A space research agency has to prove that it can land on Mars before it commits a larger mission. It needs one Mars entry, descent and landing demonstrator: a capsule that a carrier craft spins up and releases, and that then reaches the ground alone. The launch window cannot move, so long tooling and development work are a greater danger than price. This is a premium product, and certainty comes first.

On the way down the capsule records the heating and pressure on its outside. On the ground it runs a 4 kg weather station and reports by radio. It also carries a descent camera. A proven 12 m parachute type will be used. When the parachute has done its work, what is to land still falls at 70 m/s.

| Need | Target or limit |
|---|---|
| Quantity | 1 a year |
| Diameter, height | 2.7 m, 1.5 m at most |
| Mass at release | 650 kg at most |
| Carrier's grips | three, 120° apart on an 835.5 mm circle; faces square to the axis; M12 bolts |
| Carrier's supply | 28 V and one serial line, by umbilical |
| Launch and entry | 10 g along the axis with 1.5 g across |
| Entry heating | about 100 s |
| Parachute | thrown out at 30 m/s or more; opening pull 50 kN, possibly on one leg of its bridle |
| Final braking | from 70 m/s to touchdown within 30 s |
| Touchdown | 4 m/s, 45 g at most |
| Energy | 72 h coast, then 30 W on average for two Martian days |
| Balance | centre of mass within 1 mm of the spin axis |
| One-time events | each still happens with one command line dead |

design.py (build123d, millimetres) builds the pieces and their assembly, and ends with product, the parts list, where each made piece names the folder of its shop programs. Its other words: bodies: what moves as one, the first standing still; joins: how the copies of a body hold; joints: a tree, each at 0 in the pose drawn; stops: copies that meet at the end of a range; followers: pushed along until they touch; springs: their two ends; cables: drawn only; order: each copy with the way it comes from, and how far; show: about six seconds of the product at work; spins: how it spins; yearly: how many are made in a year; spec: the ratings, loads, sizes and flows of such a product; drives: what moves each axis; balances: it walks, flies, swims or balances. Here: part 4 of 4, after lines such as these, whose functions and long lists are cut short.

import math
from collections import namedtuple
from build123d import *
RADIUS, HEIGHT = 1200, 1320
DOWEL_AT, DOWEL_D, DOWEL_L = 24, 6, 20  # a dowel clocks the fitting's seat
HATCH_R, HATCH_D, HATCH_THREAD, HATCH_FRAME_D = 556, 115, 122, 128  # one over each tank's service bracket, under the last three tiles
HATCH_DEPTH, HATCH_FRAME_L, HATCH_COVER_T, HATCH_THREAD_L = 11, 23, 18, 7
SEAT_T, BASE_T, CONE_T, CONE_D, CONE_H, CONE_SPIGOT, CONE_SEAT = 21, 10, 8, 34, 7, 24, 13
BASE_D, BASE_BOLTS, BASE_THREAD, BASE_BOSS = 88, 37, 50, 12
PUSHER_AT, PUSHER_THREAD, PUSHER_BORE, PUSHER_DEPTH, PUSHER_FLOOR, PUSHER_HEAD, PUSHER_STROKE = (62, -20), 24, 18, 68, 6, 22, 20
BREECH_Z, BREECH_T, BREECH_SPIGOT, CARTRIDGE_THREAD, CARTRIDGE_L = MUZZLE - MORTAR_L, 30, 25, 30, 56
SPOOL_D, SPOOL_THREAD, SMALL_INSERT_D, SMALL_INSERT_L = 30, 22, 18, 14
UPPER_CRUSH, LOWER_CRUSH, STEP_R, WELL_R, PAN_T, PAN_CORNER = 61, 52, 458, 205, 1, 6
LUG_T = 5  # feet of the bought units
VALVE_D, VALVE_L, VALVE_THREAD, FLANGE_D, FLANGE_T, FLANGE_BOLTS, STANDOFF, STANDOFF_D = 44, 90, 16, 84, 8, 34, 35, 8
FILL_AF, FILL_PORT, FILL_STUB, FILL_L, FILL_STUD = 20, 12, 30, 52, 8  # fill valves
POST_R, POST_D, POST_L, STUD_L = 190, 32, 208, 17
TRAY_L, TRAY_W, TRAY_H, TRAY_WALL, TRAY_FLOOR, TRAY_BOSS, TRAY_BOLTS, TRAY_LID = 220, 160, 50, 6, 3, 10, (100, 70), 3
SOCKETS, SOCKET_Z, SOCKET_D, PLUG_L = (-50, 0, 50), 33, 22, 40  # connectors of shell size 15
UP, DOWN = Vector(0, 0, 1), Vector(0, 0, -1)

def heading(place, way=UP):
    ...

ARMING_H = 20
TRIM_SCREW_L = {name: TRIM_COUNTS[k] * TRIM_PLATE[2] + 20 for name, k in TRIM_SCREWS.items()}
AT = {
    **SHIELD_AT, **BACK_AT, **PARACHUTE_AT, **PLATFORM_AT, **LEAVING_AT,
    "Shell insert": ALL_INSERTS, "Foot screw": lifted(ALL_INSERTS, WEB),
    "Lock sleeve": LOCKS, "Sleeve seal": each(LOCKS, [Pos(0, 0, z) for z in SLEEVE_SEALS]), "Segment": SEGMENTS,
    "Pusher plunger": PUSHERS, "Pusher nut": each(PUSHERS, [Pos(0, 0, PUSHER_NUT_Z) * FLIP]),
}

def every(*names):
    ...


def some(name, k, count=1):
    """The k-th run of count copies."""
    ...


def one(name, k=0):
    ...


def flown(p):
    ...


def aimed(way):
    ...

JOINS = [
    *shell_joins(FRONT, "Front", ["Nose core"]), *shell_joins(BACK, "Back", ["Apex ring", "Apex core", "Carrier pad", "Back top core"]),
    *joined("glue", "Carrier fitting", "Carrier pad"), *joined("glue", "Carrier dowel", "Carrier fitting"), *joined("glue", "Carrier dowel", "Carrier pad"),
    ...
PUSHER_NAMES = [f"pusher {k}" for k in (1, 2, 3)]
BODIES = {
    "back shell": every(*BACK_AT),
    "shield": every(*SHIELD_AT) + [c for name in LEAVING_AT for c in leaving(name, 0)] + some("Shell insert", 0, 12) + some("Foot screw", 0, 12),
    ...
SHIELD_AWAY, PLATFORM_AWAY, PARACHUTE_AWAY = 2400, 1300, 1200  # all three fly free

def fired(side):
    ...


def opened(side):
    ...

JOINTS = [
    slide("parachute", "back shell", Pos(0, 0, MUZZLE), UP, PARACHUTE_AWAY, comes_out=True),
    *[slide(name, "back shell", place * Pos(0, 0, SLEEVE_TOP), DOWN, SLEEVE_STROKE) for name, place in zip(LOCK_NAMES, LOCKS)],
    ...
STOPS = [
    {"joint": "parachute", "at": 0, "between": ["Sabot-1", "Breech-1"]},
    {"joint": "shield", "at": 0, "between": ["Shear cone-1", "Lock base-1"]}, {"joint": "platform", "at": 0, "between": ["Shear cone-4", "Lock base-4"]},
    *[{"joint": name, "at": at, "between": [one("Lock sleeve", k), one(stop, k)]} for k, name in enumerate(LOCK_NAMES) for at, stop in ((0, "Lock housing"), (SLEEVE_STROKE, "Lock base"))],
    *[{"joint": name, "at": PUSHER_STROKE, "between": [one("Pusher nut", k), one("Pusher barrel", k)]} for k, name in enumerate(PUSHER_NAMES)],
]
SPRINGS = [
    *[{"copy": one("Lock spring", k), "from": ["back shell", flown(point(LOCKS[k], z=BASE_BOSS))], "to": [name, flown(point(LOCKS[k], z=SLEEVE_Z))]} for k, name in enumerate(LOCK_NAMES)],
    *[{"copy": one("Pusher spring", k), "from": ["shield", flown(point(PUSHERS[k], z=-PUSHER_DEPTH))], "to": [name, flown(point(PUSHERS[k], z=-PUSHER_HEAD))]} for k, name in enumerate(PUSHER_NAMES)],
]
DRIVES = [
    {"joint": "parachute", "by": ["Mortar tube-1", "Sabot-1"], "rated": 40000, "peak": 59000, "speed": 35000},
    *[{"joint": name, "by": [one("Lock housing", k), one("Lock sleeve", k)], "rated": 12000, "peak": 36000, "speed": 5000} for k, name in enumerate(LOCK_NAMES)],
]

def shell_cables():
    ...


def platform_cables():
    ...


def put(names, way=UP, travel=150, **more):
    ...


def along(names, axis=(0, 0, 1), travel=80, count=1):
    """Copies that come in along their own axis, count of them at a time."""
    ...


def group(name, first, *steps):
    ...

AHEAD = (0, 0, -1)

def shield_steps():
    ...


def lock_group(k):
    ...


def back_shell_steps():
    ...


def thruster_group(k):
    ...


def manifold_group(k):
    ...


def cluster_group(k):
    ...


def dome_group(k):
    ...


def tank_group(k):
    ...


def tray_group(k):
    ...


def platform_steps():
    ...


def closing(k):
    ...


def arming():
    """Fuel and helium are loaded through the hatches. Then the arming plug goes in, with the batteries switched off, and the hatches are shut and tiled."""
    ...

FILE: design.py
def order():
    return [
        *[step for k in range(6) for step in lock_group(k)],
        group("sabot", "Sabot-1", put("Sabot seal", DOWN, 30), put("Parachute pack")),
        group("mortar", "Mortar tube-1", put("Mortar flange", UP, 40), put("Breech", DOWN, 40), put("@sabot", UP, 550), put(["Cartridge", "Bleed plug"], DOWN, 40)),
        *[group(f"valve {k + 1}", one("Thruster valve", k), *along(some("Stem seal", k), travel=20)) for k in range(9)],
        *[thruster_group(k) for k in range(9)], *[manifold_group(k) for k in range(3)], *[cluster_group(k) for k in range(3)],
        *[dome_group(k) for k in range(6)], *[tank_group(k) for k in range(3)], *[tray_group(k) for k in range(5)],
        group("helium", "Helium tank-1", *along(["Pyro valve-4"], travel=200)),
        group("riser", "Gas tee-1", put("Gas riser", DOWN, 30), *along(every("Weld stub")[-2:], travel=30)),
        group("radar", "Radar dish-1", *along("Radar antenna", AHEAD), *along("Antenna nut")),
        group("bay", "Bay cover-1", *along("Grommet", travel=40)),
        group("platform", "Deck bottom-1", *platform_steps()),
        group("shield", "Front outer skin-1", *shield_steps()),
        {"put": ["Back outer skin-1"]}, *back_shell_steps(),
        put("@platform", DOWN, 700), *closing(1), put("@shield", DOWN, 450), *closing(0), *along("Cork plug", AHEAD), *arming(),
    ]


# ---- Pieces
BROWN, FOIL_LOOK = "#64361a plastic", "aluminium"
SHEET, PLATE, HARD_PLATE, TITANIUM, STAINLESS, STEEL = "aluminium 5052-H32", "aluminium 6061-T6", "aluminium 7075-T6", "titanium grade 2", "stainless steel 316", "alloy steel 42CrMo4"


def thread(male, d, pitch, start, end, x=0, y=0):
    return {"male": male, "d": d, "pitch": pitch, "from": [x, y, start], "to": [x, y, end]}


def made(material, finish, *names, **more):
    return {name: {"folder": name.lower().replace(" ", "_"), "material": material, "finish": finish, **more} for name in names}


def bought(what, grams, material, finish, *threads, **more):
    return {"bought": what, "grams": grams, "material": material, "finish": finish, **({"threads": list(threads)} if threads else {}), **more}


PIECES = {
    **made("cork", BROWN, *[name for name in AT if name.startswith(("Front tile", "Back tile"))], "Lid tile", "Cork plug"),
    **made("bakelite", BROWN, "Nose tile", "Shoulder tile", "Apex tile"),
    **made("bakelite", "#3a2a1c plastic", "Apex core"),
    # The foam is a structural grade of 150 kg/m3, good for 3.6 MPa in shear
    **made("foam", "#d9d2b8 plastic", "Nose core", "Front inner core", "Front outer core", "Back top core", "Back inner core", "Back outer core", "Deck core", "Top deck core"),
    **made(SHEET, FOIL_LOOK, "Front outer skin", "Front inner skin", "Back outer skin", "Back inner skin", "Deck band", "Wide septum", "Narrow septum", "Carrier pad",
           "Radar dish", "Cluster bracket", "Loom saddle"),
    **made("aluminium 1050-H14", FOIL_LOOK, "Crush pan"),
    **made("rubber EPDM", "black rubber", "Diaphragm"),
    **made(SHEET, "#a98f55 paint", "Bay cover"),
    **made("aluminium 6063-T6", FOIL_LOOK, "Front rim bar", "Back rim bar"),
    **made(PLATE, FOIL_LOOK, "Deck top", "Deck bottom", "Mortar tube", "Mortar flange", "Breech", "Sabot", "Mortar lid", "Tray", "Tray lid", "Front hard point", "Back hard point"),
    **made(PLATE, FOIL_LOOK, "Hatch frame", threads=[thread(False, HATCH_THREAD, 1.5, 0, HATCH_THREAD_L)]),
    **made(PLATE, FOIL_LOOK, "Hatch cover", threads=[thread(True, HATCH_THREAD, 1.5, 0, HATCH_THREAD_L)]),
    **made(HARD_PLATE, FOIL_LOOK, "Shell insert", "Lock bracket", "Rim fitting", "Apex ring"),
    **made(HARD_PLATE, FOIL_LOOK, "Deck insert", threads=[thread(False, 5, 0.8, 0, -SMALL_INSERT_L)]),
    **made(HARD_PLATE, FOIL_LOOK, "Spool", threads=[thread(False, 8, 1.25, 0, -SPOOL_THREAD + 3)]),
    **made(TITANIUM, "stainless steel", "Tank post", threads=[thread(True, 8, 1.25, -2.5, -STUD_L)]),  # three pass 0.2 W/K from a tank to the deck
    **made(HARD_PLATE, FOIL_LOOK, "Radar post", threads=[thread(True, 8, 1.25, -2.5, -STUD_L - LUG_T)]),
    **made(HARD_PLATE, FOIL_LOOK, "Shield stand", threads=[thread(False, PUSHER_THREAD, 1.5, 0, -SEAT_T, *PUSHER_AT)]),
    **made(HARD_PLATE, FOIL_LOOK, "Pusher barrel", threads=[thread(True, PUSHER_THREAD, 1.5, -3, -17)]),
    **made(TITANIUM, "stainless steel", "Carrier fitting", "Keeper", "Tank dome", "Girth ring", "Tank boss", "Weld stub", "Service bracket", "Manifold",
           "Feed pipe", "Fill pipe", "Vent pipe", "Helium pipe", "Gas riser", "Gas main", "Gas branch", "Gas tee"),
    **made(TITANIUM, "stainless steel", "Lock base", threads=[thread(True, BASE_THREAD, 1.5, 3, BASE_BOSS)]),
    **made(TITANIUM, "stainless steel", "Lock housing", threads=[thread(False, BASE_THREAD, 1.5, 0, BASE_BOSS + 1)]),
    **made(STEEL, "blackened steel", "Lock sleeve", "Lock pin", "Segment"),
    **made(STAINLESS, "stainless steel", "Shear cone", "Pusher plunger", "Thruster flange", "Heat post", "Injector", "Chamber", "Bed plate", "Nozzle", "Trim plate"),
    **made("spring steel", "blackened steel", "Lock spring", "Pusher spring"),
    **made("FR4", "green plastic", "Computer board", "Supply board", "Valve board", "Firing board"),
    # Screws of M6 and M8 are class 10.9; every thread without a lock nut is set with locking compound
    **{name: {"bought": what} for name, what in {
        "Foot screw": "ISO4762 M8x25", "Rim screw": "ISO4762 M8x40", "Cluster screw": "ISO4762 M8x25", "Tank screw": "ISO4762 M8x16", "Dish screw": "ISO4762 M8x16",
        "Lock screw": "ISO4762 M6x25", "Mortar screw": "ISO4762 M6x25", "Unit screw": "ISO4762 M5x20", "Thruster screw": "ISO4762 M5x16", "Bay screw": "ISO4762 M5x12",
        "Computer screw": "ISO4762 M5x65", "Board screw": "ISO4762 M3x8", "Stack rod": "ROD M5x225", "Stack nut": "ISO4032 M5", "Pusher nut": "ISO7040 M8",
        "Pin nut": "ISO7040 M12", "Antenna nut": "ISO4032 M12", "Pin washer": "ISO7089 M12", "Carrier nut": "ISO4032 M20", "Carrier washer": "ISO7089 M20",
        "Plug screw": "ISO4762 M3x8", "Socket screw": "ISO4762 M3x8", "Service nut": "ISO4032 M8", "Carrier dowel": f"ISO2338 {DOWEL_D}x{DOWEL_L}",
        **{name: f"ISO4762 M8x{length}" for name, length in TRIM_SCREW_L.items()}}.items()},
    **{name: bought(f"perforated aluminium honeycomb 5052, cell 9.5, foil 0.018, 16 kg/m3, pre-crushed, 0.17 MPa, sector {height} high", grams, "aluminium", FOIL_LOOK)
       for name, height, grams in (("Outer crush block", UPPER_CRUSH, 235), ("Inner crush block", UPPER_CRUSH, 80), ("Lower crush block", LOWER_CRUSH, 70))},
    **{name: {"bought": f"ORING {size}", "material": "rubber EPDM"} for name, size in (("Sleeve seal", "44x2.5"), ("Sabot seal", "242x5"), ("Stem seal", "8x1.5"))},
    "Bridle pin": bought("hardened dowel pin 16 m6 x 60, steel, ISO 8734", 95, "hardened steel, 60 HRC", "ground steel"),
    "Vent": bought("flush vent 50 with baffle and HEPA filter", 120, "titanium", "#4a2812 paint"),
    "Bleed plug": bought("sintered bleed plug M10 x 1, 0.5 orifice", 14, "stainless steel", "stainless steel", thread(True, 10, 1, 0, -10)),
    "Sensor unit": bought("sensor acquisition unit 28 V 4 W, 32 thermocouple and bridge inputs, RS-485", 900, "aluminium", FOIL_LOOK),
    "Rim seal": bought("silicone sponge strip 14 x 7", 400, "silicone", "#b9b4aa rubber"),
    **{name: bought(f"multilayer insulation blanket, sewn to shape, {area} m2", round(600 * area), "PET", FOIL_LOOK) for name, area in (("Shield blanket", 2.3), ("Back blanket", 2), ("Tank blanket", 0.16))},
    "Front thermal plug": bought("thermocouple plug 30 x 12, type K", 30, "cork", "#4a2812 paint"),
    "Back thermal plug": bought("thermocouple plug 30 x 8, type K", 25, "cork", "#4a2812 paint"),
    "Pressure sensor": bought("absolute pressure sensor 0 to 25 kPa with port tube", 110, "stainless steel", "stainless steel"),
    "Sun sensor": bought("sun sensor, two axes, 5 V", 35, "aluminium", "black plastic"),
    "Calorimeter": bought("heat flux gauge 30", 45, "copper", "copper"),
    "Radiometer": bought("broadband radiometer plate 110, 5 V", 300, "titanium", "stainless steel"),
    "Shell antenna": bought("UHF patch antenna 110, 401 and 437 MHz, under ablator", 350, "phenolic laminate", BROWN),
    "Umbilical socket": bought("flush umbilical connector 110, 37 contacts, 28 V 7.5 A, with blocking diodes", 300, "aluminium", FOIL_LOOK),
    "Igniter": bought("pyrotechnic pressure cartridge M10 x 1 with seal, 70 bar in 10 cm3, 1 ohm, 3.5 A all-fire", 20, "stainless steel", "stainless steel", thread(True, 10, 1, 0, -9)),
    "Cartridge": bought("mortar gas generator M30 x 1.5 with seal, two igniters 1 ohm", 900, "stainless steel", "stainless steel", thread(True, 30, 1.5, 0, -BREECH_T)),
    "Parachute pack": bought("disk-gap-band parachute 12 m with riser and bridle of three legs, 80 kN each, pressure-packed", 17000, "nylon", "#e8e2d0 plastic"),
    "Link plug": bought("floating pull-apart plug, shell 17, square flange, keyed, 37 contacts and coax, 5 A", 60, "aluminium", "nickel"),
    "Link socket": bought("pull-apart receptacle, shell 17, square flange, keyed, 37 contacts and coax, 5 A", 55, "aluminium", "nickel"),
    "Socket": bought("circular panel socket M22, shell 15, 19 contacts, 7.5 A, keyed", 30, "aluminium", "nickel", thread(True, SOCKET_D, 1.5, 0, -TRAY_WALL), thread(True, SOCKET_D, 1, 3, 14)),
    "Plug": bought("circular cable plug, shell 15, 19 contacts, 7.5 A, keyed", 40, "aluminium", "nickel", thread(False, SOCKET_D, 1, 3, 14)),
    "Arming plug": bought("arming plug, shell 15, 19 contacts bridged, 7.5 A, keyed", 40, "aluminium", "red plastic", thread(False, SOCKET_D, 1, 3, 14)),
    "Arming socket": bought("circular socket, shell 15, 19 contacts, 7.5 A, keyed, in an angled back shell with M8 stud", 55, "aluminium", "nickel",
                            thread(True, FILL_STUD, 1.25, 0, -12), thread(True, SOCKET_D, 1, ARMING_H + 3, ARMING_H + 14)),
    "Junction": bought("terminal junction module, 20 contacts, 7.5 A", 50, "PBT", "black plastic"),
    "Grommet": bought("rubber grommet 30 in 40, panel 2", 8, "silicone", "black rubber"),
    "Tray grommet": bought("push-in rubber grommet 12 in 16, panel 3", 2, "silicone", "black rubber"),
    "Duct bush": bought("flanged cable bush 16 in 20", 4, "nylon", "black plastic"),
    "Thruster valve": bought("hydrazine solenoid valve 28 V 28 W, shut at rest, with 1 W heater and thermostat", 750, "titanium", "stainless steel", thread(True, 16, 1.5, 0, FLANGE_T)),
    "Upper bed": bought("iridium on alumina catalyst, 14 to 18 mesh, packed round a gauze thimble", 170, "ceramic", "#303030 plastic"),
    "Lower bed": bought("iridium on alumina catalyst, 1/8 inch pellets, packed", 190, "ceramic", "#484848 plastic"),
    "Bed screen": bought("platinum-iridium gauze disc 76", 12, "platinum", "stainless steel"),
    "Bed heater": bought("steel-sheathed band heater 80 x 30, 28 V 10 W, with thermostat", 140, "stainless steel", "stainless steel"),
    "Elbow": bought("butt-weld elbow 45 degrees, 1 inch, schedule 10S, 316L", 65, "stainless steel 316", "stainless steel"),
    "Pressure transducer": bought("pressure transducer M10 x 1 with seal, 40 bar", 90, "stainless steel", "stainless steel", thread(True, 10, 1, 0, -8)),
    "Test valve": bought("test port valve M10 x 1 with seal, 40 bar", 40, "stainless steel", "stainless steel", thread(True, 10, 1, 0, -8)),
    "Fill valve": bought("fill and drain angle valve 10, 40 bar, weld stub, M8 stud, with cap", 70, "titanium", "stainless steel", thread(True, FILL_STUD, 1.25, 0, -12)),
    "Helium valve": bought("gas fill angle valve 10, 310 bar, weld stub, M8 stud, with cap", 80, "titanium", "stainless steel", thread(True, FILL_STUD, 1.25, 0, -12)),
    "Relief valve": bought("burst disc and relief valve 10, opens at 30 bar, 40 g/s of helium, weld stub", 130, "titanium", "stainless steel"),
    "Tank heater": bought("polyimide foil heater 28 V 10 W, with thermostat 15 C, thermal fuse and thermistor", 40, "polyimide", "#b8741a plastic"),
    **{name: bought(f"insulated heater tape 28 V {watts} W, with thermostat 15 C and thermal fuse", grams, "polyimide", FOIL_LOOK)
       for name, watts, grams in (("Fill heater", 4, 45), ("Feed heater", 1, 12), ("Filter heater", 1, 10), ("Manifold heater", 2, 15))},
    "Pyro valve": bought("pyrotechnic isolation valve 10, 310 bar, two igniters 1 ohm", 160, "titanium", "stainless steel"),
    "Filter": bought("propellant line filter 10, 20 micron", 110, "titanium", "stainless steel"),
    "Regulator": bought("helium pressure regulator 170 to 24 bar", 1100, "titanium", "stainless steel"),
    "Helium tank": bought("fibre-wrapped helium sphere 15.6 l, 170 bar, with outlet boss and fill stub", 6000, "titanium", FOIL_LOOK),
    "Battery": bought("primary lithium battery 28 V 60 Ah in a sealed metal case, with fuse, blocking diodes and thermistor", 9000, "aluminium", FOIL_LOOK),
    "Radio": bought("UHF transceiver 28 V, 5 W out, with antenna switch and two coax ports", 1600, "aluminium", "black paint"),
    "UHF antenna": bought("UHF quadrifilar helix antenna in a radome", 1400, "glass fibre", "white paint"),
    "Radar processor": bought("Doppler altimeter digital unit 28 V 25 W", 3800, "aluminium", FOIL_LOOK),
    "Radar transceiver": bought("Doppler altimeter Ka-band unit, four channels", 1200, "aluminium", "gold"),
    "Radar antenna": bought("Ka-band slot antenna 84, M12 stem", 220, "aluminium", "white paint", thread(True, 12, 1.75, 0, 22)),
    "Inertial unit": bought("ring laser inertial unit 28 V 25 W, 375 deg/s", 4500, "aluminium", FOIL_LOOK),
    "Weather unit": bought("weather station electronics with its own cells", 3400, "aluminium", FOIL_LOOK),
    "Weather mast": bought("weather mast: wind, humidity, temperature, light and field sensors", 600, "aluminium", "white paint"),
    "Camera": bought("descent camera 28 V 2 W", 600, "aluminium", "black paint"),
    "Laser reflector": bought("laser retroreflector, eight silica prisms", 25, "aluminium", "gold"),
    "Accelerometer": bought("two-axis accelerometer 100 g, M5 stud", 45, "titanium", "stainless steel", thread(True, 5, 0.8, 0, -12)),
}

product = {
    "name": "Mars entry, descent and landing demonstrator",
    "yearly": 1,
    "pieces": PIECES,
    "bodies": BODIES,
    "joins": JOINS,
    "joints": JOINTS,
    "stops": STOPS,
    "springs": SPRINGS,
    "followers": [{"joint": name, "between": [one("Pusher plunger", k), one("Lock bracket", k)], "toward": 1} for k, name in enumerate(PUSHER_NAMES)],
    "drives": DRIVES,
    "balances": True,  # it flies
    "spins": {"axis": aimed(DOWN), "at": flown((0, 0, HEIGHT / 2))},
    # Rails
    #   28 V bus, 15 A a source: three batteries of 60 Ah, or the carrier through the umbilical, platform lock 3's connector and a blocking diode; black looms to the supply board.
    #     A latching relay there, set and reset through the umbilical, holds the batteries off until just before release
    #   28 V heaters, 7 A fuse: the bus, always live. It also feeds the stack's logic
    #   28 V armed, 15 A fuse: the bus through the arming plug, a red loom to the second tank's service bracket. Pulling that plug cuts every valve and igniter
    #   28 V computer: two feeds, each with a 5 A fuse, joined through diodes on the computer board; 5 V, 1 A: a converter on each board; 3.3 V from it on the computer's
    #     The feeds run in two black looms from the supply board. One also carries the commands of the valve board and firing board A, the other firing board B's, with their own clock and data
    #   The valve board and firing boards A and B each have their own lead from the supply board, with their own latch, read, arm and fire lines, all off at reset.
    #     A firing board is armed for 50 ms round each shot, the valve board at platform release. Every output has its own fuse
    # Loads
    #   9 thruster valves, 1 A each, on the armed rail; their bed heaters, 0.4 A, switched on the heater rail: valve board, a white loom to each cluster's junction
    #   heaters of each tank, its lines, filter, manifold and valves, 0.75 A a cluster, on their own thermostats: heater rail, the same looms.
    #     Their switches on the valve board are on at rest; from touchdown the computer holds them off, with the fire line high and the arm line low
    #   12 lock igniters, 2 mortar igniters and 2 in each of the 4 pyro valves, 5 A for 10 ms, three at a time: firing board A, then B; red looms, to the back shell through the platform locks' connectors
    #   radio, inertial unit, radar, camera, weather unit: a load switch and a serial line each on the computer board, through the bay's grommet
    #   the carrier's serial line, which loads the timeline and the wake-up time, and a loop that opens at release: computer board, a white loom to platform lock 3's connector
    #   17 shell sensors, through the locks' connectors, and 3 accelerometers, through the junctions: white looms to the sensor unit, which shares the weather unit's line
    #   3 fuel transducers and 3 tank thermistors: valve board; a loop in each lock's connector, which opens as the bodies part: firing boards
    #   both UHF antennas and the radar: blue coax. The radio's switch takes the back shell's antenna until the platform is released, then the platform's
    # Of 180 Ah the 72 h coast takes 2 for the sleeping boards and 81 for the heaters at half duty, the last hour and the descent 9; 88 are left for the surface
    "cables": shell_cables() + platform_cables(),
    "order": order(),
    "show": [
        {"move": {"spin": 120}, "seconds": 1.2},
        {"move": {"parachute": PARACHUTE_AWAY}, "seconds": 0.9},
        {"move": fired("shield"), "seconds": 0.15}, {"move": opened("shield"), "seconds": 0.15}, {"move": {"shield": SHIELD_AWAY}, "seconds": 1.5},
        {"move": fired("platform"), "seconds": 0.15}, {"move": opened("platform"), "seconds": 0.15}, {"move": {"platform": PLATFORM_AWAY}, "seconds": 1.5},
        {"move": {"spin": 240}, "seconds": 1.3},
    ],
    "spec": {
        "size": [HEIGHT, 2 * RADIUS, 2 * RADIUS], "volts": 28,
        "grams": 532000,  # 577 kg less 45 kg of hydrazine, which is not drawn
        "loads": [{"in": "Tank dome-1", "bar": 24}, {"in": "Mortar tube-1", "bar": 12}, {"in": "Lock housing-1", "bar": 200},
                  {"on": "Nozzle-2", "newtons": 400, "way": aimed(heading(AT["Nozzle"][1], AHEAD))},
                  {"on": "Carrier fitting-1", "newtons": 19000, "way": aimed(UP)},  # a third of the capsule at 10 g
                  {"on": "Deck top-1", "newtons": 33000, "way": aimed(DOWN)}],  # the fuelled platform at 101.5 m/s2
    },
}
